**Background**

Food and building-material plants stack sacks and cartons on pallets by hand or with slow gantries. They need a five-axis palletizing robot that stands on the floor between conveyor and pallets, keeps its load facing down, and arrives with the lines for a vacuum gripper already fitted.

**Goals**

- Carry 80 kg, gripper included, with the load's centre up to 150 mm off the tool axis and 200 mm below the tool face.
- Reach 2,046 mm from the swing axis to the wrist's tilting axis.
- Serve pallets all round: a full turn of swing.
- Tilt the load at least 10° either way from plumb.
- Swing, lift and extend at 150°/s or more; turn the load at 300°/s or more.
- Repeat a position within ±0.2 mm.
- Hold the load when power fails. If control fails at full speed, no main axis may run on past its range.

**Constraints**

- 400 robots a year. Works cost without cabinet: at most €22,000.
- Mass at most 650 kg, for the customers' hall cranes.
- The base stays within 750 × 550 mm and fits existing floor plates: eight M20 anchors at (±195, ±160) and (±110, ±192.5) mm from the swing axis.
- Tool face to ISO 9409-1-80-6-M8 with a 50 mm pilot.
- Existing cabinet: three-phase 200 V servo amplifiers and 24 V. Air at 6 bar.
- Indoor halls with dust, two shifts a day. Gears must be greased without dismantling.
- Robot safety to ISO 10218-1.
- The maker is a medium-sized machine builder with sheet-metal, welding, machining, gear-cutting, grinding and painting shops. Its suppliers cover forgings, castings, extrusions, mouldings, heat treatment, electronics and drive components.

The designer's answer:

**What 80 kg at two metres asks**

The load weighs 80 × 9.81 = 785 N. With the arm level it hangs 1,901 mm from the shoulder, which is 1,490 N m. With the links' own weight I estimate 3,240 N m at the shoulder and 1,240 N m at the elbow.

Swinging loads the wrist harder than gravity does. At 170°/s (2.97 rad/s), a load 150 mm inboard of the tool axis pulls outward with 80 × 1.896 × 2.97² ≈ 1,335 N, 375 mm below the tilting axis. With its weight that makes 1,335 × 0.375 + 785 × 0.15 ≈ 620 N m on the pitch axis.

**Five driven joints, no parallel links**

Links that hold the flange level would save the pitch drive, but they cannot tilt the load, and the brief wants 10°. So each joint gets its own servo and reducer. The shoulder sits 145 mm ahead of the swing axis. A lower arm of 870 mm and a forearm of 1,025 mm, raised 110 mm, give 145 + 870 + √(1,025² + 110²) = 2,046 mm.

The two wrist motors could sit at the wrist. Their 14 kg would then hang about 1.03 m further out and take 140 of the 390 N m the elbow has to spare. They would also swing among the stacked goods. I put them in the housing above the elbow and run a shaft inside a tube through the forearm.

**Iron up to the elbow, aluminium beyond it**

Every 10 kg at the elbow costs 10 × 9.81 × 0.87 = 85 N m at the shoulder. Housing, gear case, forearm and wrist are therefore A356. Base, turret and lower arm are ductile iron, stiffer and close to the axes. The lower arm is a box of 187 × 118 mm with 11 mm walls, and sees about 35 MPa at the shoulder drive's peak. The forearm's thinnest ring, 76 over 62 mm, sees less than 30 MPa in the full-speed swing.

**Torque, axis by axis**

All motors are bought 200 V servos with brake and absolute encoder. Torques include 85 % efficiency.

- Swivel: 28.4 N m × 135 gives 3,270 rated and 8,160 peak. I put the inertia at 825 kg m². Of this the load, its centre 150 mm further out, makes 80 × 2.196² = 386, and the motor's own rotor about 0.0096 × 135² = 175. Full speed in 0.5 s then takes 825 × 2.97 / 0.5 ≈ 4,900 N m. At full speed that is 17 kW from a 4.4 kW motor, so the time must be reworked from its torque curve.
- Shoulder: the same motor × 153 gives 3,690 rated against 3,240 held.
- Elbow: 14 N m × 137 gives 1,630 against 1,240.
- Pitch: 3.2 N m × 102 gives 277 rated and 824 peak, against 620 in the swing.
- Flange: × 68 gives 185 rated and 549 peak. An offset load pulls with 1,440 × 0.15 = 216 N m in the swing, so it leans on the peak rating for that moment.

The fastest main motor is the shoulder's: 28.33 × 153 = 4,335 rpm, below its 4,500. Preloaded cycloidal reducers carry the links on their own main bearings, so no joint needs a separate large bearing. The flange bearing sees about 440 N m of tilt against 700.

**A full turn with the harness through the middle**

Lines wound round the outside would have to follow a whole turn. I send them up the axis instead. A motor on that axis would block them, so the swivel motor stands 87 mm to one side and drives a hollow reducer through an 18/69 gear pair. Thirteen lines fill 43 % of a fixed tube of 54 mm bore. They are clamped between rubber combs in the base, so no twist reaches a plug. Two sleeved loops carry those that go further up past shoulder and elbow.

A fixed stop cannot allow 360°. A screw head under the turret throws a steel lever from one end of its slot to the other, and the lever blocks 2.5° past either limit. Peak torque loads it with 8,160 / 0.189 = 43 kN. It should bend at about 70 kN. An overrun switch trips first.

**Two drives down one forearm**

A 25/50 spur pair turns the tube, 32 mm outside, which drives the pitch through a 20-tooth mitre pair and a 51:1 reducer. A 30/40 pair turns the shaft inside it, which drives the flange through two 14-tooth mitre pairs, three side gears and a second 51:1 reducer. This shaft turns at 2,975 rpm, yet a 16 mm bar on a 900 mm span whirls near 2,400, so a slit PTFE ring steadies it halfway. Two 10 mm dowels carry the pitch torque between the wrist's halves: 824 / (2 × 0.1) = 4.1 kN each, or 52 MPa in shear.

**What 400 a year and €22,000 decide**

Eleven castings are sand cast. Dies for all of them would not pay at this volume, and welded boxes would need as much milling after their welding. Most milled faces get 3 mm of stock, and most outer walls at least 1° of draft. Flat covers are laser-cut. Rings and shafts are turned, from tube where they are hollow.

The fifteen gears outside the reducers are 16MnCr5, cut and case-hardened, with only bores and bearing seats ground. Leaving the flanks unground saves an operation on every gear and costs noise. Spur teeth are thinned 0.07 mm each to take up run-out, and shims set the mitre gears.

**Lines for the gripper**

A folded sheet box over the elbow holds ejector, regulators and blow-off valve. A 36 mm conduit runs from it along the forearm to a ring that goes between tool flange and gripper.

**Building and servicing it**

The turret goes on the base with its reducer, then come shoulder, lower arm and elbow housing. Forearm and wrist are built on a bench and bolted on whole. The wrist motors follow from behind, then harness, covers and valve box. Every gear room has a grease inlet and an outlet. The encoder battery lies under a lid in the base, so the robot stays bolted down when it is changed.

**Check against the brief**

- Payload: not shown. With the load's centre 150 mm further out, the shoulder needs about 3,360 of its 3,690 N m and the elbow 1,360 of 1,630. The shoulder's margin is too thin for an estimate; the links' weights must be summed from the model. Motor heating over a two-shift cycle is to be tested.
- Reach: met, 2,046 mm.
- Swing: met, ±180°.
- Tilt: met, ±15°, with the forearm up to 20° above level.
- Speed: met for swinging and turning, 170°/s and 350°/s in short runs, at 3,830 and 3,970 of 4,500 rpm. Missed at the shoulder and elbow with 80 kg: the shoulder's motor holds its rated torque only to 1,500 rpm, or 59°/s. With the arm level, 150°/s takes 3,240 × 2.62 / 0.85 ≈ 10 kW from a 4.4 kW motor. The shoulder needs a stronger motor, one that gives at least 3,360 / (153 × 0.85) ≈ 26 N m at 3,825 rpm, since the load's centre may lie 150 mm further out. It adds mass and may need a larger amplifier, so motor, cable and amplifier have to be chosen together. The elbow takes 1,240 × 2.62 / 0.85 ≈ 3.8 kW from a 2.2 kW motor, so it too needs a stronger one, with at least 1,360 / (137 × 0.85) ≈ 12 N m at 3,425 rpm; short runs are to be tested.
- Repeatability: to be tested.
- Holding without power: a brake on every motor; to be tested. The load hangs on vacuum, so the ejector's air valve must stay open when the 24 V fails. Even then the load hangs only while the compressed air lasts, and how long that is after a power cut must be tested.
- Stopping at full speed: missed. Polyurethane pads stop shoulder and elbow, but they begin 1° past the range and the shoulder's give up to 11° more; the swivel's lever blocks 2.5° past. The shoulder's end at an estimated 175 kN, 160 to 245 mm from the axis. That puts 28 to 43 kN m through a swivel bearing rated for 7, so a crash may ruin that reducer. The elbow's stop block may yield locally, and the swivel's lever is replaced once bent. Bending at 70 kN, it can put up to 13 kN m through the shoulder's bearing, also rated for 7. A safety-rated monitor, separate from the control, must cut the drives and apply the brakes in time to stop all three axes inside their ranges. The braking distances have to be tested, and will cost speed near the ends.
- Mass: met, 560 of 650 kg with the gripper's lines; the stronger motors must fit in the rest.
- Base: met, about 630 × 456 of 750 × 550 mm, on the given anchors.
- Tool face: met, six M8 on 80 mm round a 50 mm pilot.
- 200 V and 24 V supply: met, but the cabinet's amplifiers must be checked against the stronger motors.
- 6 bar air: not shown; the ejector's draw through a tube of 5 mm bore must be worked out.
- Greasing in place: missed at the flange reducer, whose grease leaves through the tool face, so the gripper has to come off; met elsewhere. A way from the reducer to the flange's rim, clear of bolts and nose ring, has to be worked out. Keeping dust out: to be tested.
- ISO 10218-1: not shown; a risk assessment has to be made, and the stops tested against it.
- Cost: not costed; castings and bought drives must be priced against the €22,000 before release. Sand castings, laser-cut covers and unground flanks serve it.

Three things remain. The gears run at up to 12.5 m/s with unground flanks, so they will be loud and wear sooner. Their life at two shifts a day must be worked out; if it falls short, the flanks must be ground. Tilting the wrist also turns the flange, which the controller corrects. And the shoulder's 9,230 N m peak would overload the swivel bearing, as the swivel's 8,160 would the shoulder's, so the controller must cap both at 6,000. Whether weight and swing on top of that stay within the bearings' 7,000 has to be calculated.

The model that follows does not yet have the stop monitor, the ejector's valve, the stronger shoulder and elbow motors or the new grease outlet. All of them hold up its release.

design.py (build123d, millimetres) builds the pieces and their assembly, and ends with product, the parts list, where each made piece names the folder of its shop programs. Part 1 of 5:

FILE: design.py
"""Five-axis palletizing robot, 80 kg payload, 2046 reach, with its vacuum dress pack.

Frames: base and turret stand in the product's frame (forward is -x). The lower arm runs along z from the shoulder.
The elbow housing has the elbow at its origin and the forearm toward -x. Forearm and wrist have the pitch axis at theirs.
"""

import math
from collections import defaultdict
from dataclasses import dataclass, replace
from functools import cache
from types import SimpleNamespace as Sizes

from build123d import *


CUT = Mode.SUBTRACT


def shifted(plane, at):
    return Plane(plane.from_local_coords(at), plane.x_dir, plane.z_dir)


def top(z, x=0, y=0):
    return shifted(Plane.XY, (x, y, z))


def under(z, y=0, x=0):
    return shifted(Plane.YX, (y, x, -z))


def near(y, x=0, z=0):
    return shifted(Plane.XZ, (x, z, -y))


def far(y, z=0, x=0):
    return shifted(Plane.ZX, (z, x, y))


def back(x, y=0, z=0):
    return shifted(Plane.YZ, (y, z, x))


def front(x, z=0, y=0):
    return shifted(Plane.ZY, (z, y, -x))


def twisted(plane, angle):
    return Plane(plane.location * Rot(0, 0, angle))


def leaning(plane, along):
    """A place on a cast wall that starts in the plane and leans back along the plane's x by the mould's draft."""
    return Plane(plane.location * Rot(0, DRAFT, 0) * Pos(along, 0))


def polar(radius, angle):
    return radius * math.cos(math.radians(angle)), radius * math.sin(math.radians(angle))


def circle_of(pcd, count, start=0):
    return tuple(polar(pcd / 2, start + 360 * k / count) for k in range(count))


def groups_of(pcd, count, angles):
    return tuple(polar(pcd / 2, 360 * k / count + a) for k in range(count) for a in angles)


def grid(us, vs):
    return tuple((u, v) for u in us for v in vs)


def box(u0, u1, v0, v1, r=0):
    return [(u0, v0, r), (u1, v0, r), (u1, v1, r), (u0, v1, r)]


def grown(window, by):
    u0, u1, v0, v1, r = window
    return box(u0 - by, u1 + by, v0 - by, v1 + by, r + by)


def swapped(points):
    return [(p[1], p[0], *p[2:]) for p in points]


def both_sides(half):
    """An outline that is symmetric about its first axis, from one half."""
    return half + [(p[0], -p[1], *p[2:]) for p in half[::-1]]


@dataclass
class Bolts:
    """A bolted joint: its face (z toward the heads), the holes on it, thread, clamped thickness and screw length."""
    plane: Plane
    points: tuple
    size: int
    grip: float
    length: int
    kind: str = "ISO4762"

    def on(self, plane):
        return replace(self, plane=plane)

    def seats(self, frame=Location()):
        return [frame * self.plane.location * Pos(u, v, self.grip) for u, v in self.points]


# ---------------------------------------------------------------- axes and pose
SHOULDER_X, SHOULDER_Z = -145, 540
ARM_LENGTH = 870
FOREARM_LENGTH, FOREARM_RISE = 1025, 110
FLANGE_DROP = 175
LEAN = 38  # lower arm, back from upright
DIP = 22  # forearm, below level; the flange faces down
SWIVEL_RANGE = (-180, 180)
SHOULDER_RANGE = (-90, 135)  # forward from upright
ELBOW_RANGE, FOLDED = (-160, 35), 10  # at its lower end the forearm lies 10 from the lower arm
PITCH_RANGE = (-125, 125)  # from the forearm's line; the controller uses 15 each side of plumb
FLANGE_RANGE = (-360, 360)
OVERRUN = 1  # from the ends of the shoulder's and the elbow's range to their stops

# ---------------------------------------------------------------- shop standards
DRAFT, STOCK, BLEND, LEAD_IN, FIXTURE_HOLE = 1, 3, 5, 0.5, 11
SLIP, LARGE_SLIP, PRESS = 0.04, 0.16, 0.02  # off a pilot's diameter, off one over 150 across; interference of a pressed seat
EDGE_BREAK = 0.3  # on the castings' milled faces and jig-drilled holes, not drawn; small pieces are tumbled, large sheets brushed
LIGHT_PRESS = 0.01  # k5, under a thin bearing ring
PITCH = {3: 0.5, 4: 0.7, 5: 0.8, 6: 1, 8: 1.25, 10: 1.5, 12: 1.75, 14: 2, 16: 2, 20: 2.5}
TAP_DRILL = {3: 2.5, 4: 3.3, 5: 4.2, 6: 5, 8: 6.8, 10: 8.5, 12: 10.2, 14: 12, 16: 14, 20: 17.5}
CLEAR = {3: 3.4, 4: 4.5, 5: 5.5, 6: 6.6, 8: 9, 10: 11, 12: 13.5, 14: 15.5}
COUNTERBORE = {4: 8, 5: 10, 6: 11, 8: 15, 10: 18, 12: 20, 14: 24}
CAP_HEAD = {3: (5.5, 2.5), 4: (7, 3), 5: (8.5, 4), 6: (10, 5), 8: (13, 6), 10: (16, 8), 12: (18, 10), 14: (21, 12), 20: (30, 17)}  # across, key
BUTTON_HEAD = {3: (5.7, 2), 4: (7.6, 2.5), 5: (9.5, 3), 6: (10.5, 4), 8: (14, 5)}
DENSITY = {"steel": 7.85, "copper": 8.4, "aluminium": 2.7}
KEY, KEY_LENGTH, LONG_KEY, KEY_SEAT, KEY_WAY = 4, 14, 18, 2.5, 1.8  # DIN 6885 A, for shafts of 12
CORD, THIN_CORD, SEAT_DEPTH, SEAT_WIDTH = 2, 1.5, 0.76, 1.4  # O-rings; their seats, in cords: squeezed 24 %, filled 74 %
CLINCH_HOLE = 5.4  # for a self-clinching nut M4

# ---------------------------------------------------------------- bought drives
# Servo motors with power-off brake and absolute encoder; flanges to the usual 180, 130 and 100 squares.
# They hold their rated torque up to rpm, and are wound to reach TOP_RPM on 200 V for the short runs of a cycle.
# rotor and stator are the iron's diameters, winding the room at each end of the stack; the three main motors are rated at 16 kPa in the air gap
TOP_RPM = 4500
LARGE_MOTOR = Sizes(square=180, pilot=114.3, pcd=200, bolt=12, plate=18, length=220, shaft=35, stub=70, collar=8, key=(10, 3), end_screw=8,
                    rotor=104, stator=152, winding=12, bearing=(40, 80, 18), encoder=(56, 88, 42), plug=40, plug_at=122, kw=4.4, rpm=1500, torque=28.4, peak=71, kg=26)
ELBOW_MOTOR = Sizes(square=130, pilot=110, pcd=145, bolt=8, plate=12, length=195, shaft=24, stub=55, collar=8, key=(8, 3), end_screw=6,
                    rotor=78, stator=110, winding=12, bearing=(30, 55, 13), encoder=(50, 70, 30), plug=22, plug_at=122, kw=2.2, rpm=1500, torque=14, peak=38, kg=15)
WRIST_MOTOR = Sizes(square=100, pilot=95, pcd=115, bolt=6, plate=10, length=155, shaft=19, stub=55, collar=16, key=(6, 2.5), end_screw=6,
                    rotor=46, stator=76, winding=16, bearing=(25, 47, 12), encoder=(46, 58, 28), plug=22, plug_at=110, kw=1.0, rpm=3000, torque=3.2, peak=9.5, kg=7)

# Cycloidal reducers. z = 0 is the case's mounting face, z = height the carrier's output face; seat is the main bearings' bore, moment their rating in N m
LARGE_CASE = dict(flange=316, thick=28, body=270, pilot=8, height=78, nose=10, carrier=230, start=-6, race=16, seat=204, moment=7000, disc=12, pins=40, pin=10,
                  pin_circle=240, throw=2, holes=circle_of(294, 16, 11.25), bolt=12, taps=groups_of(194, 3, (36, 52, 68, 84)), tap=14, tap_depth=26,
                  posts=circle_of(156, 3, 60), post=44, journal=22, eccentric=30, needles=38, gears=(54, 66))
SWIVEL_REDUCER = Sizes(**LARGE_CASE, module=1.25, sun=63, planet=54, hub=82, kg=31)
SHOULDER_REDUCER = Sizes(**LARGE_CASE, module=1.5, sun=15, planet=57, hub=50, kg=33)
ELBOW_REDUCER = Sizes(flange=240, thick=22, body=202, pilot=8, height=68, nose=10, carrier=168, start=-6, race=13, seat=150, moment=3000, disc=11, pins=40, pin=8,
                      pin_circle=176, throw=1.5, holes=circle_of(222, 12, 15), bolt=10, taps=groups_of(140, 3, (36, 52, 68, 84)), tap=10, tap_depth=20,
                      posts=circle_of(112, 3, 60), post=32, journal=17, eccentric=23, needles=30, gears=(47, 57), module=1.25, sun=15, planet=51, hub=36, kg=16)
WRIST_REDUCER = Sizes(flange=140, thick=18, body=112, pilot=4, height=40, nose=4, carrier=85, start=-2, race=8, seat=74, moment=700, disc=6, pins=52, pin=3,
                      pin_circle=92, throw=0.6, holes=groups_of(126, 2, (36, 72, 108, 144)), bolt=6, taps=circle_of(66, 12, 15), tap=6, tap_depth=13,
                      posts=circle_of(60, 8), post=10, eccentric=24, needles=34, planet=0, hub=20, stub=21.5, key_at=-11.25, grease_ways=circle_of(48, 4, 22.5), kg=3.4)
CENTRE_BEARING = (85, 110, 13)  # under the swivel reducer's centre gear
INPUT_PLAY = 2  # a carrier's bore over the hub of an input gear that its motor carries; grease passes there

# Ball bearings, sealed on both sides: bore, outside, width
BEARINGS = {"6001": (12, 28, 8), "6201": (12, 32, 10), "6005": (25, 47, 12), "6807": (35, 47, 7), "6808": (40, 52, 7), "6814": (70, 90, 10), "6908": (40, 62, 12), "6909": (45, 68, 12)}
BORE_CLIPS = {28: (29.4, 1.2, 2.9, 4.8), 47: (49.5, 1.75, 4.4, 6.4), 68: (71, 2.5, 6.1, 7.8)}  # DIN 472: groove, thickness, back, lug

# Polyurethane stop pads: across, high, stud. The lower arm meets them flat, and they bear on cast seats
# From full speed with 80 kg the shoulder's takes 2.1 kJ in 30 of stroke and ends at 175 kN; the elbow's takes 490 J in 22 and ends at 55 kN.
SHOULDER_PAD, ELBOW_PAD, PAD_STUD = (100, 60, 16), (63, 50, 10), 16

# Each axis has a notched zero mark or a drilled dot on one link, and its mate on the other.
MARK, MARK_SCREWS = 28, Bolts(Plane.XY, grid((-7, 7), (4,)), 3, 2, 8, "ISO7380")

# ---------------------------------------------------------------- base
FOOT_THICK, DECK_Z, STEP_Z, RING_TOP, BOX_TOP, BASE_REAR = 25, 128, 150, 215, 212, 375
FOOT = both_sides([(-228, -228, 68), (-118, -228, 60), (-32, -186, 120), (32, -186, 120), (118, -228, 60), (228, -228, 68)])
ANCHOR_HOLE, ANCHOR_SEAT, FLOOR_HOLES = 22, 40, grid((-195, 195), (-160, 160)) + grid((-110, 110), (-192.5, 192.5))  # for eight M20 anchor bolts with ISO 7089 washers
FLOOR_PINS = grid((-186, 186), (-196, 196))
BASE_D, RING_D, RING_BORE, BASE_ROOM, BASE_CEILING = 354, 344, 322, 300, 112
SWIVEL_Z = 218  # underside of the turret
SWIVEL_OUT = SWIVEL_Z - SWIVEL_REDUCER.height
BOTTOM_RECESS, SHEET, PANEL = 8, 3, 4
BOTTOM = both_sides([(-166, -166, 165), (80, -166, 60), (130, -124, 30), (369, -124, 14)])
BOTTOM_SCREWS = Bolts(under(BOTTOM_RECESS), (*(polar(158, a) for a in (0, 180, 240, 300)), *grid((-116, 116), (170, 340))), 6, SHEET, 12, "ISO7380")
LID = both_sides([(240, -106, 3), (262, -40, 200)])[:2] + [(262, 40, 200), (240, 106, 3), (374, 106, 5), (374, -106, 5)]
LID_SCREWS = Bolts(top(BOX_TOP), grid((272, 364), (-96, 96)), 5, SHEET, 12)
# A foam gasket lies in a rebate round each of the box's windows, inside the screws, and is squeezed by a third
LID_WINDOW, PLATE_WINDOW = (282, 354, -84, 84, 10), (-82, 82, 29, 188, 10)
GASKET, REBATE_DEPTH, REBATE_WIDTH = 3, 2, 7
SWIVEL_MARK_Y = -88
LID_MARK = twisted(top(BOX_TOP + SHEET, 250, SWIVEL_MARK_Y), -90)
PLATE_SCREWS = Bolts(back(BASE_REAR), grid((-95, 95), (24, 108, 188)), 6, PANEL, 12)
SOCKETS, SOCKET_CUT = grid((-54, 0, 54), (95,)), (34, 104)  # power of the upper motors, of the lower motors, signals
SOCKET_CODES = (-24, 0, 24)  # where each socket's coding rib stands
SOCKET_PINS = (((6, grid((0,), (16, 27, 38))), (4, grid((-6, 6), (-12, -3, 6))), (2.5, grid((-6, 6), (-38, -30, -22)))),
               ((8, grid((-6, 6), (-16, 12, 28))), (2.5, grid((-7, 0, 7), (-40, -30)))),
               ((2.5, grid((-7.5, -2.5, 2.5, 7.5), range(-40, 41, 8))),))  # diameter, places
SOCKET_SCREWS = Bolts(back(BASE_REAR + PANEL), tuple((y + u, z + v) for y, z in SOCKETS for u, v in grid((-16, 16), (-60, 60))), 4, 4, 8)
AIR_INLET, AIR_THREAD = (-68, 176), 14
CABLE_TUBE, TUBE_BORE, TUBE_FLANGE, TUBE_TOP = 60, 54, 94, 275
TUBE_TIP, TUBE_CONE = 57, 3  # leads the tube into its seal, against the lip
TUBE_SCREWS = Bolts(under(BASE_CEILING + 2), circle_of(80, 4, 45), 6, 6, 16)
SWITCH_SCREWS = Bolts(twisted(far(110, 180, 246), -90), grid((-4, 10), (0,)), 4, 16, 25)
SWITCH_LEAD, SWITCH_PIVOT = (264, 176), (209, 123, 210)
# The dog under the turret swings the switch's lever 16 degrees at either end of the range; the switch opens at 25, 1.3 degrees of swivel further on.
# It latches open until its button is pulled, so the drives stay off when the dog has run past the lever.
DOG_ANGLE = math.degrees(math.atan2(-SWITCH_PIVOT[1], -SWITCH_PIVOT[0]))
SWITCH_DOG = Bolts(under(SWIVEL_Z), swapped([polar(213, DOG_ANGLE)]), 8, 0, 12)
# The swivel's hard stop. A screw head under the turret throws a lever in the base's nose from one end of its slot to the other, so the full turn is free
# and the lever stops it 2.5 degrees past either end. It holds the drive's peak torque; in a crash it bends at 70 kN, and is then renewed
STOP_ANGLE, STOP_RADIUS, STOP_TILT, BASE_NOSE, NOSE_CEILING = 170, 189, 14.5, -226, 96
LEVER_THICK, LEVER_WIDE, LEVER_NECK, LEVER_HEAD, LEVER_LENGTH, LEVER_PIN = 20, 56, 32, 40, 174, (20, 60)
STOP_PIVOT = Plane(Rot(0, 0, STOP_ANGLE) * back(STOP_RADIUS, 0, SWIVEL_Z - 2 - LEVER_LENGTH).location)
LEVER_PIN_FOOT, KEEPER_WASHER = STOP_PIVOT.offset(-23.5), (8.4, 24, 2)  # the pin stands in a blind hole, and a washer laps over its outer end
KEEPER_SCREW = Bolts(leaning(front(BASE_NOSE, -STOCK, 40), 63), ((0, 0),), 8, KEEPER_WASHER[2], 16)
STOP_SCREW = Bolts(under(SWIVEL_Z), swapped([polar(-STOP_RADIUS, STOP_ANGLE)]), 20, 0, 30)
SWIVEL_INLET, INLET_WAY = leaning(far(182, FOOT_THICK), 102), (0, 96)  # grease enters under the reducer, below a crankshaft's gear
# The harness' fixed end. Its lines lie side by side between rubber combs, which a bar draws against a rib under the deck until it seats on two posts
LINES = {"air": 8, "earth": 4.5, "flange": 10, "pitch": 10, "elbow": 13, "shoulder encoder": 6, "shoulder": 16, "swivel": 16, "swivel encoder": 6,
         "elbow encoder": 6, "pitch encoder": 6, "flange encoder": 6, "user": 10}
CLAMP_X, CLAMP_Z, CLAMP_WIDTH = 205, 62, 30
COMB_LENGTH, COMB_HEIGHT, COMB_SHEET, COMB_TOOTH, COMB_SQUEEZE = 168, 15, 12, 3.5, 2
CLAMP_SCREWS = Bolts(under(CLAMP_Z - COMB_HEIGHT + COMB_SQUEEZE, 0, CLAMP_X), grid((-95, 95), (0,)), 8, 10, 25)
BOX_ROOM_FRONT, BOX_ROOM_FLOOR = 250, 60
BASE_EARTH = Bolts(Plane(Pos(BOX_ROOM_FRONT, -50, BOX_ROOM_FLOOR) * Rot(0, DRAFT, 0) * back(0, 0, 85).location), ((0, 0),), 6, 1, 10)
BOARD, BOARD_AT, BOARD_HOLES = (70, 120, 1.6), (318, 20), grid((-30, 30), (-55, 55))
BOARD_OUTPUTS, BOARD_INPUT, BOARD_BATTERY = grid((-20,), (-40, -20, 0, 20, 40)), (22, 12), (22, -36)
BATTERY_AT, BATTERY_HOLES = (318, -62), grid((-33, 33), (0,))  # beside the board, under the lid

# ---------------------------------------------------------------- turret
TURRET_PARTING = 45
DISC_D, DISC_TOP, WALL_FOOT = 414, 246, 232  # web, pedestal and tunnel grow out of the disc's middle
CHEEK_D, CHEEK_FACE, SKIRT_D, SKIRT_END = 364, 18, 344, 106
SHOULDER_MOTOR_Y, SHOULDER_Y = 28, 62  # seats of motor and reducer
MOTOR_DECK = 435
TUNNEL_NEAR, TUNNEL_FAR = -186, 170
SWIVEL_MODULE, SWIVEL_PINION, SWIVEL_WHEEL, SWIVEL_BEARING_ANGLE = 2, 18, 69, -58
SWIVEL_MOTOR = polar(SWIVEL_MODULE * (SWIVEL_PINION + SWIVEL_WHEEL) / 2, SWIVEL_BEARING_ANGLE)
WHEEL_Z, WHEEL_FACE, WHEEL_BORE, GEAR_ROOF, PINION_SHOULDER = 232, 20, 70, 256, 286
TUBE_WAY, TUBE_SEAL, SEAL_Z = CABLE_TUBE + 3, (CABLE_TUBE, 75, 8), 268
GUIDE_Z, GUIDE_FLANGE, GUIDE_NECK, GUIDE_HEIGHT, CHAMBER_FLOOR = 277, 5, 70, 20, 290
PINION_FOOT, PINION_WEB = WHEEL_Z - 2, 12
PINION_TOP = MOTOR_DECK - LARGE_MOTOR.collar - PINION_FOOT
PINION_FLOOR = MOTOR_DECK - LARGE_MOTOR.stub - 3 - PINION_FOOT
WHEEL_SCREWS = Bolts(top(WHEEL_Z), circle_of(88, 6), 6, 13, 20)
EYES = ((-298, -24, 566), (177, TURRET_PARTING, 628))
DISC_HOLES, LUG_HOLES = ((-188, -72), (-200, 36), (-112, -158), (0, 190), (213, 92)), ((716, -242), (736, -226))
DISC_FACE = Plane(Pos(0, TURRET_PARTING, DISC_TOP) * Rot(DRAFT, 0, 0) * Pos(0, -TURRET_PARTING))  # the near half of the disc's top
SADDLE_HOLES = ((215, -40), (215, -53), (-55, -184), (0, -192))  # spare threads for cable saddles
TURRET_MARK = twisted(shifted(DISC_FACE, (219, SWIVEL_MARK_Y)), 90)
CHEEK_REBATE, CHEEK_PLUG, CHEEK_HOLE = (324, -163, -21), (18, 110), (-38, 100)
GREASE_BLOCK = (-138, 32, 762)
SWIVEL_NIPPLE = top(265, -96, -70)  # over the upper main bearing
SWIVEL_OUTLET = far(170, GEAR_ROOF - 4.5, 12)  # under the gear room's roof, so grease rises through the reducer and the wheel's teeth, and drives the air out
MOTOR_LEADS, LEADS_WALL = near(-158, -8, 340), 20  # the leads of the two lower motors leave here
SIDE_PLATE = [(50.5, 262, 8), (200, 262, 8), (200, 378, 12), (146, 436, 12), (50.5, 436, 8)]
SIDE_PLATE_SCREWS = Bolts(near(TUNNEL_NEAR), ((63, 275), (186, 275), (186, 368), (63, 418)), 6, 7, 20)
SIDE_PLATE_FACE = [(52, 285, 5), (73, 285, 8), (73, 263.5, 5), (176, 263.5, 5), (176, 285, 8), (198.5, 285, 5), (198.5, 352, 5), (170, 360, 6),
                   (170, 408, 8), (145, 434.5, 10), (80, 434.5, 5), (80, 405, 12), (52, 405, 5)]  # notched round the screws
SIDE_PLATE_PADS, SIDE_PLATE_THICK, PAD_TOP = grid((82, 164), (296, 338)), 18, 21
OUTLET = (345, 122)  # z, x of the harness on the far side
OUTLET_SCREWS = Bolts(far(TUNNEL_FAR, *OUTLET), grid((-42, 42), (-42, 42)), 6, SHEET, 12, "ISO7380")
GROMMET_HOLE, HARNESS_WINDOW, TRUNK_D, LEADS_D = 50, 70, 35, 35

# ---------------------------------------------------------------- lower arm
ARM_NEAR, ARM_PARTING, ARM_FAR, ARM_WALL = 110, 126, 228, 11
ARM_FRONT, ARM_BACK = -147, 40
ARM_MIDDLE = (ARM_FRONT + ARM_BACK) / 2
ARM_STRIKER, ARM_LUG_HOLES = 8, ((-128, 201), (-104, 206), (-93, 206))  # the striker stands across the arm's front
SHOULDER_HUB, ELBOW_HUB = 316, 276
SHOULDER_OUT = SHOULDER_Y + SHOULDER_REDUCER.height
HOUSING_FAR = 104
ELBOW_OUT = HOUSING_FAR + ELBOW_REDUCER.height
ARM_COVER = (102, 166)
ARM_COVER_SCREWS = Bolts(near(ARM_NEAR - 1, -44, 460), grid((-43, 43), (-75, 75)), 5, 2, 10, "ISO7380")
ARM_MARKS = SHOULDER_MARK, ELBOW_MARK = near(ARM_NEAR - 1, 10, 206), twisted(near(ARM_NEAR - 1, -20, ARM_LENGTH - 156), 180)
ARM_HOLES = ((-105, -105), (105, -105), (-105, 110), (22, 150), (-104, 780), (20, 734))  # they hold the casting on the mill
ARM_PORTS = (290, 540)  # where the harness enters and leaves
ARM_EARTH = BASE_EARTH.on(Plane((-20, ARM_FAR - ARM_WALL, 460), (0, 0, -1), (0, -1, 0)))  # reached through the cover
ELBOW_GREASE = (62, 0)  # inlet, over a crankshaft's gear
LOOP_SEAT, LOOP_STUD, LOOP_SKEW = far(ARM_FAR - 1, 130, ARM_MIDDLE), 60, 15  # the holder of the harness' shoulder loop stands on the hub's rim


def stop_seat(lean, x, y, along, at=(0, 0, 0)):
    """A plane that faces the lower arm's front (x < 0) or back when the arm leans so far about the joint at at."""
    return Plane(Pos(*at) * Rot(0, lean, 0) * Plane((x, y, along), (0, 1, 0), (-x, 0, 0)).location)


# The shoulder's stops, where their seats' draft starts
FRONT_LEVER, REAR_LEVER, STOP_Y, STOP_FAR, STOP_SHELF, ANVIL = 160, 245, 162, 216, 397, 20  # anvil: the arm's wall where it meets them
FRONT_SEAT = stop_seat(-SHOULDER_RANGE[1] - OVERRUN, ARM_FRONT - ARM_STRIKER - SHOULDER_PAD[1] + 1.5, ARM_NEAR, FRONT_LEVER, (SHOULDER_X, 0, SHOULDER_Z))
REAR_SEAT = stop_seat(OVERRUN - SHOULDER_RANGE[0], ARM_BACK + SHOULDER_PAD[1] - 2.5, TURRET_PARTING, REAR_LEVER, (SHOULDER_X, 0, SHOULDER_Z))
SHOULDER_STOPS = [leaning(seat, STOP_Y - seat.origin.Y) for seat in (FRONT_SEAT, REAR_SEAT)]

# ---------------------------------------------------------------- elbow housing, gear case, rear box
HOUSING_NEAR, HOUSING_PARTING, HOUSING_WALL = -165, -124, 11
HOUSING_FRONT, HOUSING_REAR, HOUSING_TOP, HOUSING_STEP, BLOCK_FRONT = -85, 145, 248, -16, -180
BULGE_D, REAR_END, REAR_WALL = 282, 277, 6
ELBOW_MOTOR_Y, WRIST_MOTOR_X = 78, -71
SIDE_COVER_SCREWS = Bolts(near(HOUSING_NEAR - 1), ((-73, 78), (98, 78), (95, -2), (0, -128), (-121, -94), (-121, 26)), 5, 2, 10, "ISO7380")
REAR_SCREWS = Bolts(back(HOUSING_REAR), ((-152, 235), (-152, -3), (93, 233), (93, -1)), 5, 8, 20)
USER_SOCKET, AIR_OUTLET, HOUSING_PORT = (-22, -128), (-22, -88), (208, 110)
USER_SCREWS = Bolts(front(BLOCK_FRONT, *USER_SOCKET), grid((-15, 15), (-15, 15)), 3, 3, 10)
ROOF_SEAT = top(HOUSING_TOP - 2, 84, -148)  # spot-faced
BLANKING_SCREWS = [Bolts(plane, points, 6, 0, 10, "ISO7380") for plane, points in (  # they shut spare threads
    (front(HOUSING_FRONT), grid((100, 222), (-130,))), (ROOF_SEAT, ((0, 0),)))]
GEAR_CASE = box(-120, 97, 13, 246, 14)
GEAR_CASE_FRONT, GEAR_CASE_TOP, COLLAR_X, SPACER_X, ROOT_X = -240, 242, -272, -342, -407
GEAR_CASE_BOLTS = Bolts(front(HOUSING_FRONT), ((32, -92), (28, 62), (228, -92), (228, -22), (228, 80)), 10, 44, 60)
GEAR_CASE_DOWELS = HOLE_DOWEL, SLOT_DOWEL = (32, -40), (222, -64)  # the gear case has a reamed hole and a slot that points to it, so their distance may scatter
DOWEL_SLOT = Plane(front(HOUSING_FRONT, *SLOT_DOWEL).origin, front(0, *SLOT_DOWEL).origin - front(0, *HOLE_DOWEL).origin, (1, 0, 0))
COLLAR_FLANGE, COLLAR_D, COLLAR_BORE, COLLAR_PILOT = 184, 150, 82, 96
COLLAR_BOLTS = Bolts(front(COLLAR_X, FOREARM_RISE), circle_of(167, 12, 15), 10, 18, 40)
ROOT_BOLTS = Bolts(front(SPACER_X, FOREARM_RISE), groups_of(130, 4, (29, 45, 61)), 8, 77, 90)
ROOT_DOWEL = ((60, 0),)
SPACER_BLOCK, BLOCK_SCREWS = (22, 28), Bolts(back(COLLAR_D / 2, 0, 17), grid((0,), (-7, 7)), 4, 5, 10)
# The elbow's stops: a shelf on the gear case for the folded arm; for the open one a block on the housing's upper corner, through which the harness passes
SHELF_Z, PAD_Y, PAD_FAR = 169, 147, 180
OPEN_SEAT = stop_seat(90 - FOLDED + ELBOW_RANGE[0] - ELBOW_RANGE[1] - OVERRUN, ARM_BACK + ELBOW_PAD[1] - 5, HOUSING_PARTING, -172)
ELBOW_STOPS = FOLDED_STOP, OPEN_STOP = leaning(twisted(under(SHELF_Z, PAD_Y, HOUSING_FRONT + STOCK), -90), 74), leaning(OPEN_SEAT, PAD_Y - OPEN_SEAT.origin.Y)
PORT_MOUTH, PORT_HOLE, PORT_WALL = far(PAD_FAR, *HOUSING_PORT), 44, 8
ELBOW_OUTLET = Plane(Rot(0, 30, 0) * back(124, 87).location)  # for the grease, on the reducer's motor side, between two of its bolts
GEAR_GREASE = [far(95, 186, -208), far(96, 60, -160)]  # inlet and outlet

# ---------------------------------------------------------------- wrist drive
SPUR_MODULE, SPUR_FACE, PINION_LENGTH, PINION_WAY = 2, 18, 40, 68
SPUR_PINIONS = PITCH_PINION, FLANGE_PINION = 25, 30
SPUR_WHEELS = PITCH_WHEEL, FLANGE_WHEEL = 50, 40  # the pitch pinion passes the smaller wheel on its way in
MOTOR_ANGLES = -82, 32  # round the forearm's axis, from the top toward the far side
WHEELS_X = WRIST_MOTOR_X - WRIST_MOTOR.collar
TUBE_BEARING_X, BOSS_X = -135, -130
MITRE_MODULE, SMALL_MITRE, LARGE_MITRE, MITRE_FACE, MITRE_RUN_OUT = 3, 14, 20, 8, 4.5
# A gear works would grind the spurs' flanks and lap the mitres. Here each bore is ground true to the hardened teeth, and a spur pair's play takes 0.19 of run-out and centre error
BACKLASH, SPLINE_PLAY, MITRE_BACKLASH, SHIM = 0.07, 0.05, 0.12, 0.5  # off each gear's teeth; shim rings behind the mitre gears are chosen to set their play
MITRE_FRONT, MITRE_BACK, LARGE_FRONT = 15, 36, 23  # from the cones' apex
SHAFT, SHAFT_BAR, DRIVE_TUBE, DRIVE_TUBE_END, DRIVE_TUBE_BORE = 12, 16, 32, 25, 18
HEAD_BEARING, NECK_BEARING, PINION_END = 38, 59, 68  # from the pitch axis; a 6808 floats close behind the bevel pinion's teeth, and a 6807 locates its far end
NECK_SHOULDER = NECK_BEARING + BEARINGS["6807"][2]
SPLINE_MODULE, SPLINE_TEETH, SPLINE_BORE, SPLINE_NECK, HOB_RUN_OUT = 0.8, 29, 22, 21, 8  # on both ends of the drive tube
SPLINE_D = SPLINE_MODULE * (SPLINE_TEETH + 2)
# Lip seals: shaft, outside, width. Two run on ground lands of the drive tube, beyond its splines, and keep the forearm dry; one shuts the wrist's near cheek.
DRIVE_SEAL, SEAL_LAND, WRIST_SEAL, SEAL_RACE = (30, 42, 7), 16, (45, 62, 7), 10
NECK_SEAL, CASE_SEAL_X = PINION_END + 2 * HOB_RUN_OUT + 3, TUBE_BEARING_X - BEARINGS["6005"][2] - 2  # their open sides
SIDE_MODULE, SIDE_TEETH, SIDE_FACE, SIDE_HUB = 1.5, 28, 12, 6
SIDE_SPACER = 3  # a ring of 16 across runs between the circlip's lugs, and keeps the gear's hub beyond them
SIDE_CENTRES = SIDE_MODULE * SIDE_TEETH
IDLER_PIN, IDLER_BORE, IDLER_FOOT, IDLER_WASHER = 10, 14, 12, 1.9  # raceway and seat of needle bearing HK1012
CROSS_Z = -2 * SIDE_CENTRES
CROSS_SPAN = 27  # over a cross shaft's two bearings
PITCH_WHEEL_X, CLIP_RECESS = WHEELS_X - PINION_LENGTH + SPUR_FACE, 3
TUBE_START, TUBE_END = MITRE_BACK + BEARINGS["6201"][2] + 2, FOREARM_LENGTH + PITCH_WHEEL_X + 1
WHEEL_CLIP, CLIP_Z = (22.9, 1.2), FOREARM_LENGTH + PITCH_WHEEL_X - CLIP_RECESS  # DIN 471 for 24: groove, thickness
SHAFT_END = FOREARM_LENGTH + HOUSING_FRONT + 9
SHAFT_CLIP, SHAFT_CLIP_Z = (11.5, 1), SHAFT_END - BEARINGS["6001"][2] - 1  # DIN 471 for 12, between the flange wheel and the bearing
STEADY_BUSH, STEADY_WALL, STEADY_LENGTH = 470, 1.5, 20  # halfway along the drive shaft, which would whirl at 2400 rpm without it
STEADY_PLAY = 0.3  # in the drive tube's unmachined bore; it comes off the shaft's waist
STEADY_WAIST = DRIVE_TUBE_BORE - STEADY_PLAY - 2 * STEADY_WALL
STEADY_SEAT = STEADY_BUSH - 0.2, STEADY_BUSH + STEADY_LENGTH + 0.2
MITRE_KEY = (MITRE_FRONT + MITRE_BACK) / 2 + 2
SHAFT_KEYS = (MITRE_KEY, FOREARM_LENGTH + WHEELS_X - SPUR_FACE / 2)
CROSS_END = MITRE_BACK + CROSS_SPAN + SIDE_SPACER + SIDE_HUB + SIDE_FACE
CROSS_KEYS = (MITRE_KEY, CROSS_END - 10)

# ---------------------------------------------------------------- forearm and wrist
FOREARM_D, NECK_D, HEAD_D, HEAD_ROOM = 98, 76, 100, 72
FOREARM_ROOT, ROOT_FLANGE = FOREARM_LENGTH + ROOT_X, 12
FOREARM_BOSSES, BOSS_TOP, NECK_PAD = (217, 317), 56, near(-39, 86)
FRONT_CAP = 52
NECK_SCREWS = [Bolts(plane, ((0, 0),), 4, 0, 10) for plane in (top(31.5, NECK_BEARING - 2.1), under(-31.5, 0, NECK_BEARING - 2.1))]  # their tips keep the neck's bearing in
PITCH_Y, CHEEK_Y, CHEEK_THICK = 45, -70, 25
WRIST_SEAL_Y = CHEEK_Y + BEARINGS["6908"][2] + 1.5
FLANGE_Z = -121  # seat of the flange reducer
WRIST_COVER = swapped(both_sides([(52, -39, 10), (8, -52, 30), (-64, -52, 30), (-116, -40, 10)]))
WRIST_COVER_DEPTH = 30
WRIST_COVER_SCREWS = Bolts(near(CHEEK_Y), grid((-31, 31), (38,)) + grid((-42, 42), (-28,)) + grid((-34, 34), (-99,)), 5, 22, 30)
SIDE_CHEEK_D, SIDE_CHEEK_DEPTH = 172, 54
SIDE_CHEEK_BOLTS = Bolts(far(PITCH_Y), grid((-93,), (-27, -10, 10, 27)), 8, 17, 30)
CHEEK_DOWELS, CHEEK_DOWEL = grid((-91,), (-42, 42)), (10, 30)  # they carry the pitch's peak torque without friction
DOWEL_POSITION = 0.02  # zone of each of their holes; a pair is drilled and reamed in one holding, and measured
CROSS_SCREW_WAY = far(PITCH_Y, CROSS_Z)  # for the driver
TOOL_FLANGE, TOOL_PILOT, TOOL_HOLES = 100, 50, circle_of(80, 6)  # ISO 9409-1-80-6-M8
# Grease goes in at the side cheek and out under the forearm's head, in at the wrist's back and out through the tool flange, and in and out at the cover's front
HEAD_GREASE, WRIST_GREASE, FLANGE_PLUG = under(-HEAD_D / 2, -8), back(70.5, 0, -110), (20, 1.5)
COVER_GREASE = [front(-51.5, 12, y) for y in (-4, -54)]
WRIST_MARK = twisted(top(52, 0, -51), 180)

# ---------------------------------------------------------------- bolted joints of the drives
SWIVEL_SEAT, SHOULDER_SEAT = under(SWIVEL_Z), far(SHOULDER_Y, SHOULDER_Z, SHOULDER_X)
SWIVEL_CASE_BOLTS = Bolts(SWIVEL_SEAT, SWIVEL_REDUCER.holes, 12, SWIVEL_REDUCER.thick, 45)
SHOULDER_CASE_BOLTS = SWIVEL_CASE_BOLTS.on(SHOULDER_SEAT)
ELBOW_CASE_BOLTS = Bolts(far(HOUSING_FAR), ELBOW_REDUCER.holes, 10, ELBOW_REDUCER.thick, 40)
PITCH_CASE_BOLTS = Bolts(far(PITCH_Y), WRIST_REDUCER.holes, 6, WRIST_REDUCER.thick, 30)
NOSE_BOLTS = Bolts(under(FLANGE_Z), WRIST_REDUCER.holes, 6, 30, 40)
SWIVEL_OUT_BOLTS = Bolts(under(SWIVEL_OUT), SWIVEL_REDUCER.taps, 14, 26, 45)
SHOULDER_OUT_BOLTS = SWIVEL_OUT_BOLTS.on(far(SHOULDER_OUT))
ELBOW_OUT_BOLTS = Bolts(far(ELBOW_OUT, ARM_LENGTH), ELBOW_REDUCER.taps, 10, 24, 40)
PITCH_OUT_BOLTS = Bolts(top(WRIST_REDUCER.height), WRIST_REDUCER.taps, 6, 7, 16)
SWIVEL_MOTOR_BOLTS = Bolts(top(MOTOR_DECK, *SWIVEL_MOTOR), circle_of(LARGE_MOTOR.pcd, 4, 45), 12, LARGE_MOTOR.plate, 30)
SHOULDER_MOTOR_BOLTS = SWIVEL_MOTOR_BOLTS.on(near(SHOULDER_MOTOR_Y, SHOULDER_X, SHOULDER_Z))
ELBOW_MOTOR_BOLTS = Bolts(near(ELBOW_MOTOR_Y), circle_of(ELBOW_MOTOR.pcd, 4, 45), 8, ELBOW_MOTOR.plate, 25)
WRIST_MOTORS = [shifted(front(WRIST_MOTOR_X, FOREARM_RISE), polar(SPUR_MODULE * (pinion + wheel) / 2, a)) for pinion, wheel, a in zip(SPUR_PINIONS, SPUR_WHEELS, MOTOR_ANGLES)]
WRIST_MOTOR_BOLTS = [Bolts(back(WRIST_MOTOR_X, seat.origin.Y, seat.origin.Z), circle_of(WRIST_MOTOR.pcd, 4, 45), 6, WRIST_MOTOR.plate, 20) for seat in WRIST_MOTORS]

# ---------------------------------------------------------------- dress pack
BOX_LENGTH, BOX_WIDTH, BOX_HEIGHT, BOX_SHEET, BOX_TILT = 482, 240, 78, 2, 2
BRACKET_X, BRACKET_HEIGHT, BRACKET_SHEET, BRACKET_BEND, BRACKET_WIDTH, BRACKET_FOOT, BRACKET_ARM = -214, 50, 6, 8, 150, 116, 415
BOX_AHEAD = 146  # of the bracket's web
BRACKET_SCREWS = Bolts(top(GEAR_CASE_TOP, BRACKET_X), grid((42, 98), (-50, 32)), 8, BRACKET_SHEET, 20)
TRAY_SCREWS = Bolts(Plane.XY, grid((BOX_AHEAD + 70, BOX_AHEAD + 270), (-62, 62)), 6, BOX_SHEET, 8, "ISO7380")
REGULATORS, VALVE, WALL_GROMMET = ((104, 56), (174, 56)), (326, 50), (241, 24)  # on the near wall
REGULATOR_HOLES, VALVE_HOLES = ((-14, -36), (16, -30)), ((-10, -8), (10, 10))
REGULATOR_PORTS = back(14, 2, 12), front(-14, 12, 2), top(24)
FITTING_RISE, FITTING_REACH, FITTING_HOLE, BULKHEAD = 12, 18.5, 12, 10  # push-in elbows for 4 mm tube
FITTING_HOLES = [(x + port.offset(FITTING_RISE).origin.X, z + port.origin.Y) for x, z in REGULATORS for port in REGULATOR_PORTS[:2]]
WALL_NUTS = [(x + u, z + v) for x, z in REGULATORS for u, v in REGULATOR_HOLES] + [(VALVE[0] + u, VALVE[1] + v) for u, v in VALVE_HOLES]
CONDUIT_D, CONDUIT_Z, GLAND, AIR_PORT = 36, 32, (-72, 42), (-36, 44)
BOX_WALL, TOP_FITTINGS = near(-BOX_WIDTH / 2), ((146, -40), (226, -30))
TAIL_ELBOW, TRAY_STUD = (544, AIR_PORT[0]), (40, -100)
LID_SKIRT, BOX_LID_HOLE, BOX_LID_HOLES = 19, 5, grid((-95, 95), (BOX_HEIGHT - 12,))
TRAY_HOLES, DRIVER_WAY = (20, 25.5, 40.5), 18  # for grommets, cable gland and conduit gland; over the bracket's screws
EJECTOR = (300, 0)
EJECTOR_SCREWS = Bolts(top(BOX_SHEET, *EJECTOR), grid((-56, 56), (0,)), 4, 6, 12)
EJECTOR_HOLES = [(EJECTOR[0] + u, EJECTOR[1] + v) for u, v in EJECTOR_SCREWS.points]
HOLDER_Z, HOLDER_FOOT = 122, 54  # conduit over the forearm's axis, and over its holder's foot
STRAP_WIDTH, STRAP_SHEET, STRAP_STANDOFF, STRAP_HOLES, RING_BEND, RING_ANGLE = 38, 4, 34, grid((0,), (-70, -90)), -116, 40
RING_WIDTH, RING_TAB, RING_REACH, RING_OUTSIDE, RING_HOLES = 44, 58, 56, 98, circle_of(80, 12, 15)  # to the tool flange's bolt circle
SUPPLY_PATH = [(-281, -106, -12), (-351, -121, 45), (-377, -125, 152), (-360, -129, 228), (-321, -132, 266)]
CONDUIT_PATH = [(-535, 0, 278), (-687, 0, 232), (-727, 0, 232), (-752, -32, 214), (-750, -72, 160), (-774, -76, 95), (-796, -75, 44),
                (-840, -72, 20), (-885, -70, 33), (-916, -70, 80), (-916, -60, 136), (-906, -22, 170), (-878, 8, 184), (-838, 6, 190), (-813, -34, 183)]

# ---------------------------------------------------------------- frames in the pose
ARM = Pos(SHOULDER_X, 0, SHOULDER_Z) * Rot(0, LEAN, 0)
UPPER = Pos((ARM * Pos(0, 0, ARM_LENGTH)).position) * Rot(0, -DIP, 0)
FORE = UPPER * Pos(-FOREARM_LENGTH, 0, FOREARM_RISE)
WRIST = Pos(FORE.position)
BRACKET_TOP = Pos(BRACKET_SHEET + BRACKET_BEND, 0, BRACKET_HEIGHT - BRACKET_SHEET - BRACKET_BEND) * Rot(0, -BOX_TILT, 0) * Pos(
    -BOX_AHEAD - BRACKET_SHEET - BRACKET_BEND, 0, BRACKET_SHEET + BRACKET_BEND)
VALVE_BOX = UPPER * BRACKET_SCREWS.plane.location * BRACKET_TOP
TEE = Plane(Pos(-197, -138, 263) * Rot(0, 11, 0))
END_HOLDER = Plane((-821, -114, 188), (0.23, 0.84, -0.4), (0.77, -0.43, -0.46))  # x along the conduit, z toward the strap


def tie(at, heading, across):
    """A cable tie's place: the bundle runs along its z, and is widest along its x."""
    way = Vector(heading).normalized()
    return Plane(at, Vector(across) - way * way.dot(Vector(across)), way)


LARGE_TIE, SMALL_TIE = (23, 17), (14, 13.5)
LOOP_TIES = [tie(at, heading, across) for at, heading, across in zip((*SUPPLY_PATH[1:3], SUPPLY_PATH[4]), ((-0.52, -0.1, 0.85), (0.05, -0.03, 1), (0.9, -0.06, 0.43)), ((-6, -9, -3), (-9, -7, 0), (-5, 0, 10)))]
BOX_TIES = [tie((-90, -135, 265), (1, 0, 0.05), (0, 0, 1)), tie((52, -134, 286), (1, 0.05, 0.15), (0, 0, 1))]
TOOL_TIES = [tie((-931, -148, 183), (-1, 0.12, -0.22), (0, 0, 1)), tie((-987, -144, 174), (-1, 0.04, -0.25), (0, -1, 0)), tie((-1020, -140, 158), (-1, 0, -0.55), (0, 1, 0))]
LEAD_TIES = [tie((-34, -216, 440), (0, 0.03, 1), (-1, 0, 0)), tie((-52, -212, 362), (-1, 0, 0.7), (0, 0, -1))]

# ================================================================ features
FEATURES = []  # the machined features, in the order in which they are drawn


def feature(kind, name, plane, **sizes):
    FEATURES.append(Sizes(kind=kind, name=name, plane=plane, **sizes))


def outline(corners):
    """A polygon of (u, v) or (u, v, corner radius)."""
    with BuildSketch(mode=Mode.PRIVATE) as sketch:
        points = [c[:2] for c in corners]
        area = sum(a[0] * b[1] - a[1] * b[0] for a, b in zip(points, points[1:] + points[:1]))
        Polygon(*(points if area > 0 else points[::-1]), align=None)
        for u, v, radius in (c for c in corners if len(c) > 2 and c[2]):
            fillet(sketch.vertices().sort_by_distance((u, v, 0))[0], radius)
    return sketch.sketch


def discs(d, *points):
    with BuildSketch(mode=Mode.PRIVATE) as sketch:
        with Locations(*(points or [(0, 0)])):
            Circle(d / 2)
    return sketch.sketch


def hexagon(across_flats):
    return outline(list(circle_of(across_flats / math.cos(math.pi / 6), 6)))


def laid(plane, sketch):
    return [face.moved(plane.location) for face in sketch.faces()]


def prism(plane, sketch, start, end, mode=Mode.ADD):
    extrude(laid(plane.offset(start), sketch), end - start, dir=plane.z_dir, mode=mode)


def spun(profile, plane=Plane.XY, mode=Mode.ADD):
    """A profile of (radius, z) or (radius, z, corner radius), revolved about the plane's normal."""
    revolve(laid(Plane(plane.origin, plane.x_dir, -plane.y_dir), outline(profile)), Axis(plane.origin, plane.z_dir), mode=mode)


def ring(bore, d, start, end, plane=Plane.XY, mode=Mode.ADD):
    spun(box(bore / 2, d / 2, start, end), plane, mode)


def drafted(plane, sketch, height, edge=0, angle=DRAFT, mode=Mode.ADD):
    """A cast block that narrows from the plane toward its end, where its edge is rounded; a negative height grows below the plane."""
    for face in laid(plane, sketch):
        way = plane.z_dir * math.copysign(1, height)
        with BuildPart(mode=Mode.PRIVATE) as block:
            extrude(face, abs(height), dir=way)
            walls = [f for f in block.faces() if abs(f.normal_at().dot(way)) < 0.5]
            draft(walls, Plane(plane.origin, z_dir=way), angle)
            if edge:
                fillet(block.faces().sort_by(Axis(plane.origin, way))[-1].edges(), edge)
        add(block.part, mode=mode)


def inside_corners(part, within):
    """The hollow edges of a casting whose middles pass the test."""
    normals = defaultdict(list)
    for face in part.faces():
        for edge in face.edges().filter_by(lambda e: within(e @ 0.5)):
            normals[edge].append(face.normal_at(edge @ 0.5))
    return [edge for edge, n in normals.items() if n[0].dot(n[-1]) < 0.9 and part.solid().is_inside(edge @ 0.5 + (n[0] - n[-1]).normalized() * 0.3)]

def faced(name, plane, corners, stock=STOCK):
    """Takes the stock off above the plane, within an outline or a diameter."""
    feature("face", name, plane, corners=corners, stock=stock)
    prism(plane, outline(corners) if isinstance(corners, list) else discs(corners), 0, stock + 0.5, CUT)


def bored(name, plane, d, depth, cored=0, fit=False, start=0):
    """A round recess from start to depth below the plane; a fit is H7 and has a lead-in."""
    feature("bore", name, plane, points=((0, 0),), d=d, depth=depth, cored=cored, fit=fit, start=start)
    mouth = [(d / 2, -start - LEAD_IN), (d / 2 + LEAD_IN, -start)] if fit is True else [(d / 2, -start)]
    spun([(0, -depth), (d / 2, -depth), *mouth, (0, -start)], plane, CUT)


def o_ring_seat(name, plane, d, cord, cored):
    """A step round the mouth of a pilot, in which the flange squeezes an O-ring."""
    bored(name + " O-ring seat", plane, d + 2 * SEAT_WIDTH * cord, SEAT_DEPTH * cord, cored)


def sealed_pilot(name, plane, d, depth, cored=0, cord=CORD, fit=True):
    o_ring_seat(name, plane, d, cord, cored)
    bored(name + " pilot", plane, d, depth, cored, fit, start=SEAT_DEPTH * cord)


def pocketed(name, plane, corners, depth, band=0):
    """A flat-bottomed pocket; band is the width of its ledge where the middle is open already."""
    feature("pocket", name, plane, corners=corners, depth=depth, band=band)
    prism(plane, outline(corners), -depth, 0, CUT)


def spigot(name, plane, d, around, depth, fit=False):
    """Leaves a round boss standing; a fit has a lead-in."""
    feature("spigot", name, plane, d=d, around=around, depth=depth, fit=fit)
    end = [(d / 2 - LEAD_IN, 0), (d / 2, -LEAD_IN)] if fit else [(d / 2, 0)]
    spun([(d / 2, -depth), (around / 2, -depth), (around / 2, 0), *end], plane, CUT)


def grooved(name, plane, bore, d, start, width):
    feature("groove", name, plane, bore=bore, d=d, start=start, width=width)
    ring(0, d, -start - width, -start, plane, CUT)


def sunk(plane, points, profile):
    with BuildPart(mode=Mode.PRIVATE) as hole:
        spun(profile)
    add([hole.part.moved(shifted(plane, p).location) for p in points], mode=CUT)


def drilled(name, plane, points, d, depth, end="through", fit=False):
    """Holes that end "through", "flat" (counterbores and spot faces), in the drill's "point", or are "reamed" H7 and blind. A fit is reamed right down to the point."""
    feature("drill", name, plane, points=points, d=d, depth=depth, end=end, fit=fit)
    pilot, slope = (d - 0.2) / 2, math.tan(math.radians(20))
    tips = {"reamed": [(0, -depth - 1 - pilot * slope), (pilot, -depth - 1), (pilot, -depth)], "point": [(0, -depth - d / 2 * math.tan(math.radians(31)))]}
    sunk(plane, points, [*tips.get(end, [(0, -depth)]), (d / 2, -depth), (d / 2, 0), (0, 0)])


def zero_dot(plane):
    drilled("zero dot", plane, ((0, 0),), 3, 2, "point")


def tapped(name, plane, points, size, depth, through=False, drill=0, pitch=0):
    """Threads at their major diameter; the tap drill goes two pitches deeper, or to the depth drill."""
    core = size - pitch if pitch else TAP_DRILL[size]
    pitch = pitch or PITCH[size]
    drill = drill or depth + 2 * pitch
    feature("tap", name, plane, points=points, size=size, pitch=pitch, core=core, depth=depth, drill=drill, through=through)
    tip = [(0, -depth)] if through else [(0, -drill - core / 2 * math.tan(math.radians(20))), (core / 2, -drill), (core / 2, -depth)]
    sunk(plane, points, [*tip, (size / 2, -depth), (size / 2, 0), (0, 0)])


def grease_port(name, plane, drill, points=((0, 0),)):
    tapped(name, plane, points, 10, 12, drill=drill, pitch=1)


def threads_for(name, bolts, through=0):
    tapped(name, bolts.plane, bolts.points, bolts.size, through or bolts.length - bolts.grip + 2 * PITCH[bolts.size], bool(through))


def holes_for(name, bolts, sink=0):
    """Clearance holes through the clamped piece, under counterbores or spot faces of the depth sink."""
    if sink:
        drilled(name + " seats", bolts.plane.offset(bolts.grip + sink), bolts.points, COUNTERBORE[bolts.size], sink, "flat")
    drilled(name, bolts.plane.offset(bolts.grip), bolts.points, CLEAR[bolts.size], bolts.grip)


def stepped(start, steps, side):
    """(radius, z) along steps of (diameter, end), with every free corner chamfered; side is 1 outside, -1 in a bore."""
    points = []
    for k, (d, end) in enumerate(steps):
        for z, other, way in ((start, k - 1, 1), (end, k + 1, -1)):
            free = not 0 <= other < len(steps) or side * (d - steps[other][0]) > 3 * LEAD_IN
            points += [(d / 2 - side * LEAD_IN, z), (d / 2, z + way * LEAD_IN)][::way] if free else [(d / 2, z)]
        start = end
    return points


def turned_to(outside, inside):
    feature("turn", "profile", Plane.XY, outside=outside, inside=inside)
    spun(outside + (inside[::-1] or [(0, outside[-1][1]), (0, outside[0][1])]))


def turned(start, outside, inside=()):
    turned_to(stepped(start, outside, 1), stepped(start, inside, -1))


def keyway(bore, start, end, width=KEY, depth=KEY_WAY):
    feature("keyway", "keyway", Plane.XY, width=width, to=bore / 2 + depth, start=start, end=end)
    prism(Plane.XY, outline(box(0, bore / 2 + depth, -width / 2, width / 2)), start, end, CUT)


def slotted(name, plane, length, width, depth):
    feature("slot", name, plane, length=length, width=width, depth=depth)
    with BuildSketch(mode=Mode.PRIVATE) as slot:
        SlotOverall(length, width)
    prism(plane, slot.sketch, -depth, 0, CUT)


def key_seat(d, z, length=KEY_LENGTH):
    slotted("key seat", Plane((d / 2, 0, z), (0, 0, 1), (1, 0, 0)), length, KEY, KEY_SEAT)


def tooth_gap(module, teeth, addendum=1.0, dedendum=1.25, backlash=BACKLASH):
    """The gap between two 20 degree involute teeth, centred on +x."""
    pitch, pressure = module * teeth / 2, math.radians(20)
    base, root, tip = pitch * math.cos(pressure), pitch - dedendum * module, pitch + (addendum + 0.15) * module

    def flank(radius, side):
        roll = math.acos(min(base / radius, 1))
        half = (math.pi * module / 2 + backlash) / (2 * pitch) + math.tan(roll) - roll - math.tan(pressure) + pressure
        return polar(radius, side * math.degrees(half))

    low = max(base, root)
    with BuildSketch(mode=Mode.PRIVATE) as gap:
        with BuildLine():
            for side in (1, -1):
                ThreePointArc(flank(low, side), flank(0.6 * low + 0.4 * tip, side), flank(tip, side))
                Line(flank(tip, side), (tip + module, 0))
                if low > root:
                    Line(flank(root, side), flank(low, side))
            Line(flank(root, 1), flank(root, -1))
        make_face()
    return gap.sketch


def hobbed(module, teeth, start, end, turn=0, backlash=BACKLASH, **form):
    """Spur teeth; one is centred on +x, or turn degrees on."""
    feature("hob", "teeth", Plane.XY, module=module, teeth=teeth, start=start, end=end, backlash=backlash)
    gap = tooth_gap(module, teeth, backlash=backlash, **form).face()
    extrude([gap.moved(Pos(0, 0, start) * Rot(0, 0, turn + (k + 0.5) * 360 / teeth)) for k in range(teeth)], end - start, dir=(0, 0, 1), mode=CUT)


def splined_bore(start, end):
    """Broached to slide on the drive tube's involute spline."""
    gap = tooth_gap(SPLINE_MODULE, SPLINE_TEETH, backlash=0)
    with BuildSketch(mode=Mode.PRIVATE) as section:
        Circle(SPLINE_D / 2)
        with PolarLocations(0, SPLINE_TEETH, 180 / SPLINE_TEETH):
            add(gap, mode=CUT)
    feature("spline", "spline", Plane.XY, section=section.sketch, start=start, end=end)
    prism(Plane.XY, section.sketch, start, end, CUT)


def cone_point(teeth, height, inner=False):
    """(radius, z) on a mitre gear's outer or inner end, at a height in modules over the pitch cone; the apex is the origin."""
    cone = MITRE_MODULE * teeth / math.sqrt(2)
    shrink = (1 - MITRE_FACE / cone if inner else 1) / math.sqrt(2)
    return (cone + height * MITRE_MODULE) * shrink, (cone - height * MITRE_MODULE) * shrink


def mitre_gap(teeth):
    """One gap of a straight mitre gear with stub teeth."""
    cone = MITRE_MODULE * teeth / math.sqrt(2)
    section = tooth_gap(MITRE_MODULE, teeth * math.sqrt(2), 0.8, 1.0, MITRE_BACKLASH).face()
    section = section.moved(Plane((0, 0, cone * math.sqrt(2)), (1, 0, -1), (1, 0, 1)).location).outer_wire()
    ends = (1 - (MITRE_FACE + MITRE_RUN_OUT) / cone, 1 + 1 / cone)
    return Solid.make_loft([section.transform_geometry(Matrix([[f, 0, 0, 0], [0, f, 0, 0], [0, 0, f, 0], [0, 0, 0, 1]])) for f in ends], ruled=True)


def mitre_teeth(teeth):
    feature("mitre", "teeth", under(cone_point(teeth, 0.8, True)[1]), teeth=teeth)
    gap = mitre_gap(teeth)
    add([gap.moved(Rot(0, 0, (k + 0.5) * 360 / teeth)) for k in range(teeth)], mode=CUT)


def plate(corners, thick, *holes):
    """A flat blank with holes given as (diameter, points) or as outlines."""
    with BuildSketch(mode=Mode.PRIVATE) as blank:
        add(outline(corners) if isinstance(corners, list) else corners)
        for hole in holes:
            add(outline(hole) if isinstance(hole, list) else discs(hole[0], *hole[1]), mode=CUT)
    extrude(blank.sketch, thick, dir=(0, 0, 1))


def seat_ends(seat, length, radius):
    """The two corners (x, z, radius) of a stop's seat, seen from the side."""
    return [(p.X, p.Z, radius) for p in (seat.from_local_coords((0, side * length / 2)) for side in (-1, 1))]


def on_seat(seat, x):
    """The point (x, z) of a stop's seat, seen from the side."""
    return x, seat.origin.Z - (x - seat.origin.X) * seat.z_dir.X / seat.z_dir.Z


def inset(sketch, by):
    with BuildSketch(mode=Mode.PRIVATE) as smaller:
        add(sketch)
        offset(amount=-by)
    return smaller.sketch


# ================================================================ base
@cache
def base_body():
    with BuildPart() as body:
        floor = top(-STOCK)
        drafted(floor, outline(FOOT), FOOT_THICK + STOCK, 3)
        with BuildSketch(mode=Mode.PRIVATE) as plinth:
            Circle(BASE_D / 2)
            add(outline(box(BASE_NOSE, 0, -108, 108)))
            add(outline(both_sides([(0, -136), (300, -136), (322, -156), (BASE_REAR - 0.5, -156)])))
            for angle in (48, -48):
                Rectangle(462, 30, rotation=angle)
            flanks = [v for v in plinth.vertices() if abs(v.Y) > 138 and math.hypot(v.X, v.Y) < BASE_D / 2 + 1]
            fillet([v for v in plinth.vertices() if v not in flanks], 9)
            fillet([plinth.vertices().sort_by_distance(v)[0] for v in flanks], 40)  # the ribs sweep into the drum
        drafted(floor, plinth.sketch, DECK_Z + STOCK, 5)
        drafted(top(DECK_Z - 6), discs(RING_D), RING_TOP + STOCK - DECK_Z + 6)
        # the connector box keeps below the circle that the turret sweeps
        drafted(top(DECK_Z - 8), outline(both_sides([(BASE_REAR - 1, -109, 6), (208, -109, 5), (234, -40, 150)])), BOX_TOP + STOCK - DECK_Z + 8)
        prism(back(BASE_REAR), outline(box(-104, 104, 10, 207, 5)), -12, STOCK)  # seat of the socket plate, formed by the core
        drafted(top(DECK_Z - 8), outline(box(224, 274, 100, 114, 4)), BOX_TOP + STOCK - DECK_Z + 8)  # pad of the overrun switch
        drafted(top(RING_TOP + STOCK), discs(RING_BORE + 3), SWIVEL_OUT + 9 - RING_TOP - STOCK, 6, mode=CUT)
        fillet(inside_corners(body.part, lambda p: p.Z < FOOT_THICK + 1 and p.X < 300), BLEND)
        fillet(inside_corners(body.part, lambda p: abs(p.Z - DECK_Z) < 1 and p.X < BASE_D / 2), BLEND - 1)
        drafted(top(DECK_Z - 8), outline(box(320, BASE_REAR - 3, -153, 153, 8)), STEP_Z - DECK_Z + 8, 4)  # steps beside the box
        drafted(top(FOOT_THICK), outline(box(-17, 17, 166, 182, 5)), SWIVEL_OUT + 3 - FOOT_THICK, 3)  # boss of the grease inlet
    return body.part


def base_room(prints=1):
    """The hollow for the harness, with its windows"""
    with BuildPart() as room:
        with BuildSketch(mode=Mode.PRIVATE) as plan:
            Circle(BASE_ROOM / 2)
            add(outline(box(0, 360, -108, 108)))
            fillet(plan.vertices(), 14)
        drafted(top(-STOCK), plan.sketch, BASE_CEILING + STOCK, 8)
        drafted(top(-STOCK), plan.sketch, -prints)
        post, rib, reach = CLAMP_SCREWS.plane.origin.Z, CLAMP_Z + COMB_HEIGHT - COMB_SQUEEZE, COMB_LENGTH / 2 + 1
        prism(front(CLAMP_X), outline(both_sides([(rib, -reach), (post, -reach), (post, -110), (BASE_CEILING, -110)])), -CLAMP_WIDTH / 2, CLAMP_WIDTH / 2, CUT)
        drafted(top(BOX_ROOM_FLOOR), outline(box(BOX_ROOM_FRONT, 358, -90, 90, 12)), 134, 6)
        drafted(top(180), outline(box(*LID_WINDOW)), BOX_TOP + STOCK + prints - 180)
        prism(back(340), outline(box(*PLATE_WINDOW)), 0, BASE_REAR + STOCK + prints - 340)
        with BuildSketch(mode=Mode.PRIVATE) as nose:
            add(outline(box(-210, -100, -92, 92)))
            Circle(BASE_D / 2, mode=CUT)
            fillet(nose.vertices(), 8)
        drafted(top(-STOCK), nose.sketch, NOSE_CEILING + STOCK, 5)
        tilt, half, deck = math.radians(STOP_TILT), LEVER_THICK / 2 + 0.75, DECK_Z - STOP_PIVOT.origin.Z
        slot = [(v, LEVER_WIDE / 2 / math.cos(tilt) + v * math.tan(tilt)) for v in (0, deck)]  # the stop lever lies flat on either end
        prism(STOP_PIVOT, outline(swapped(both_sides(slot))), -half, half)
        drafted(twisted(top(DECK_Z), STOP_ANGLE), outline(box(STOP_RADIUS - half, STOP_RADIUS + half, -slot[1][1], slot[1][1])), STOCK)
        drafted(top(-STOCK), outline(box(-214, -100, -96, 96)), -prints)
    return room.part
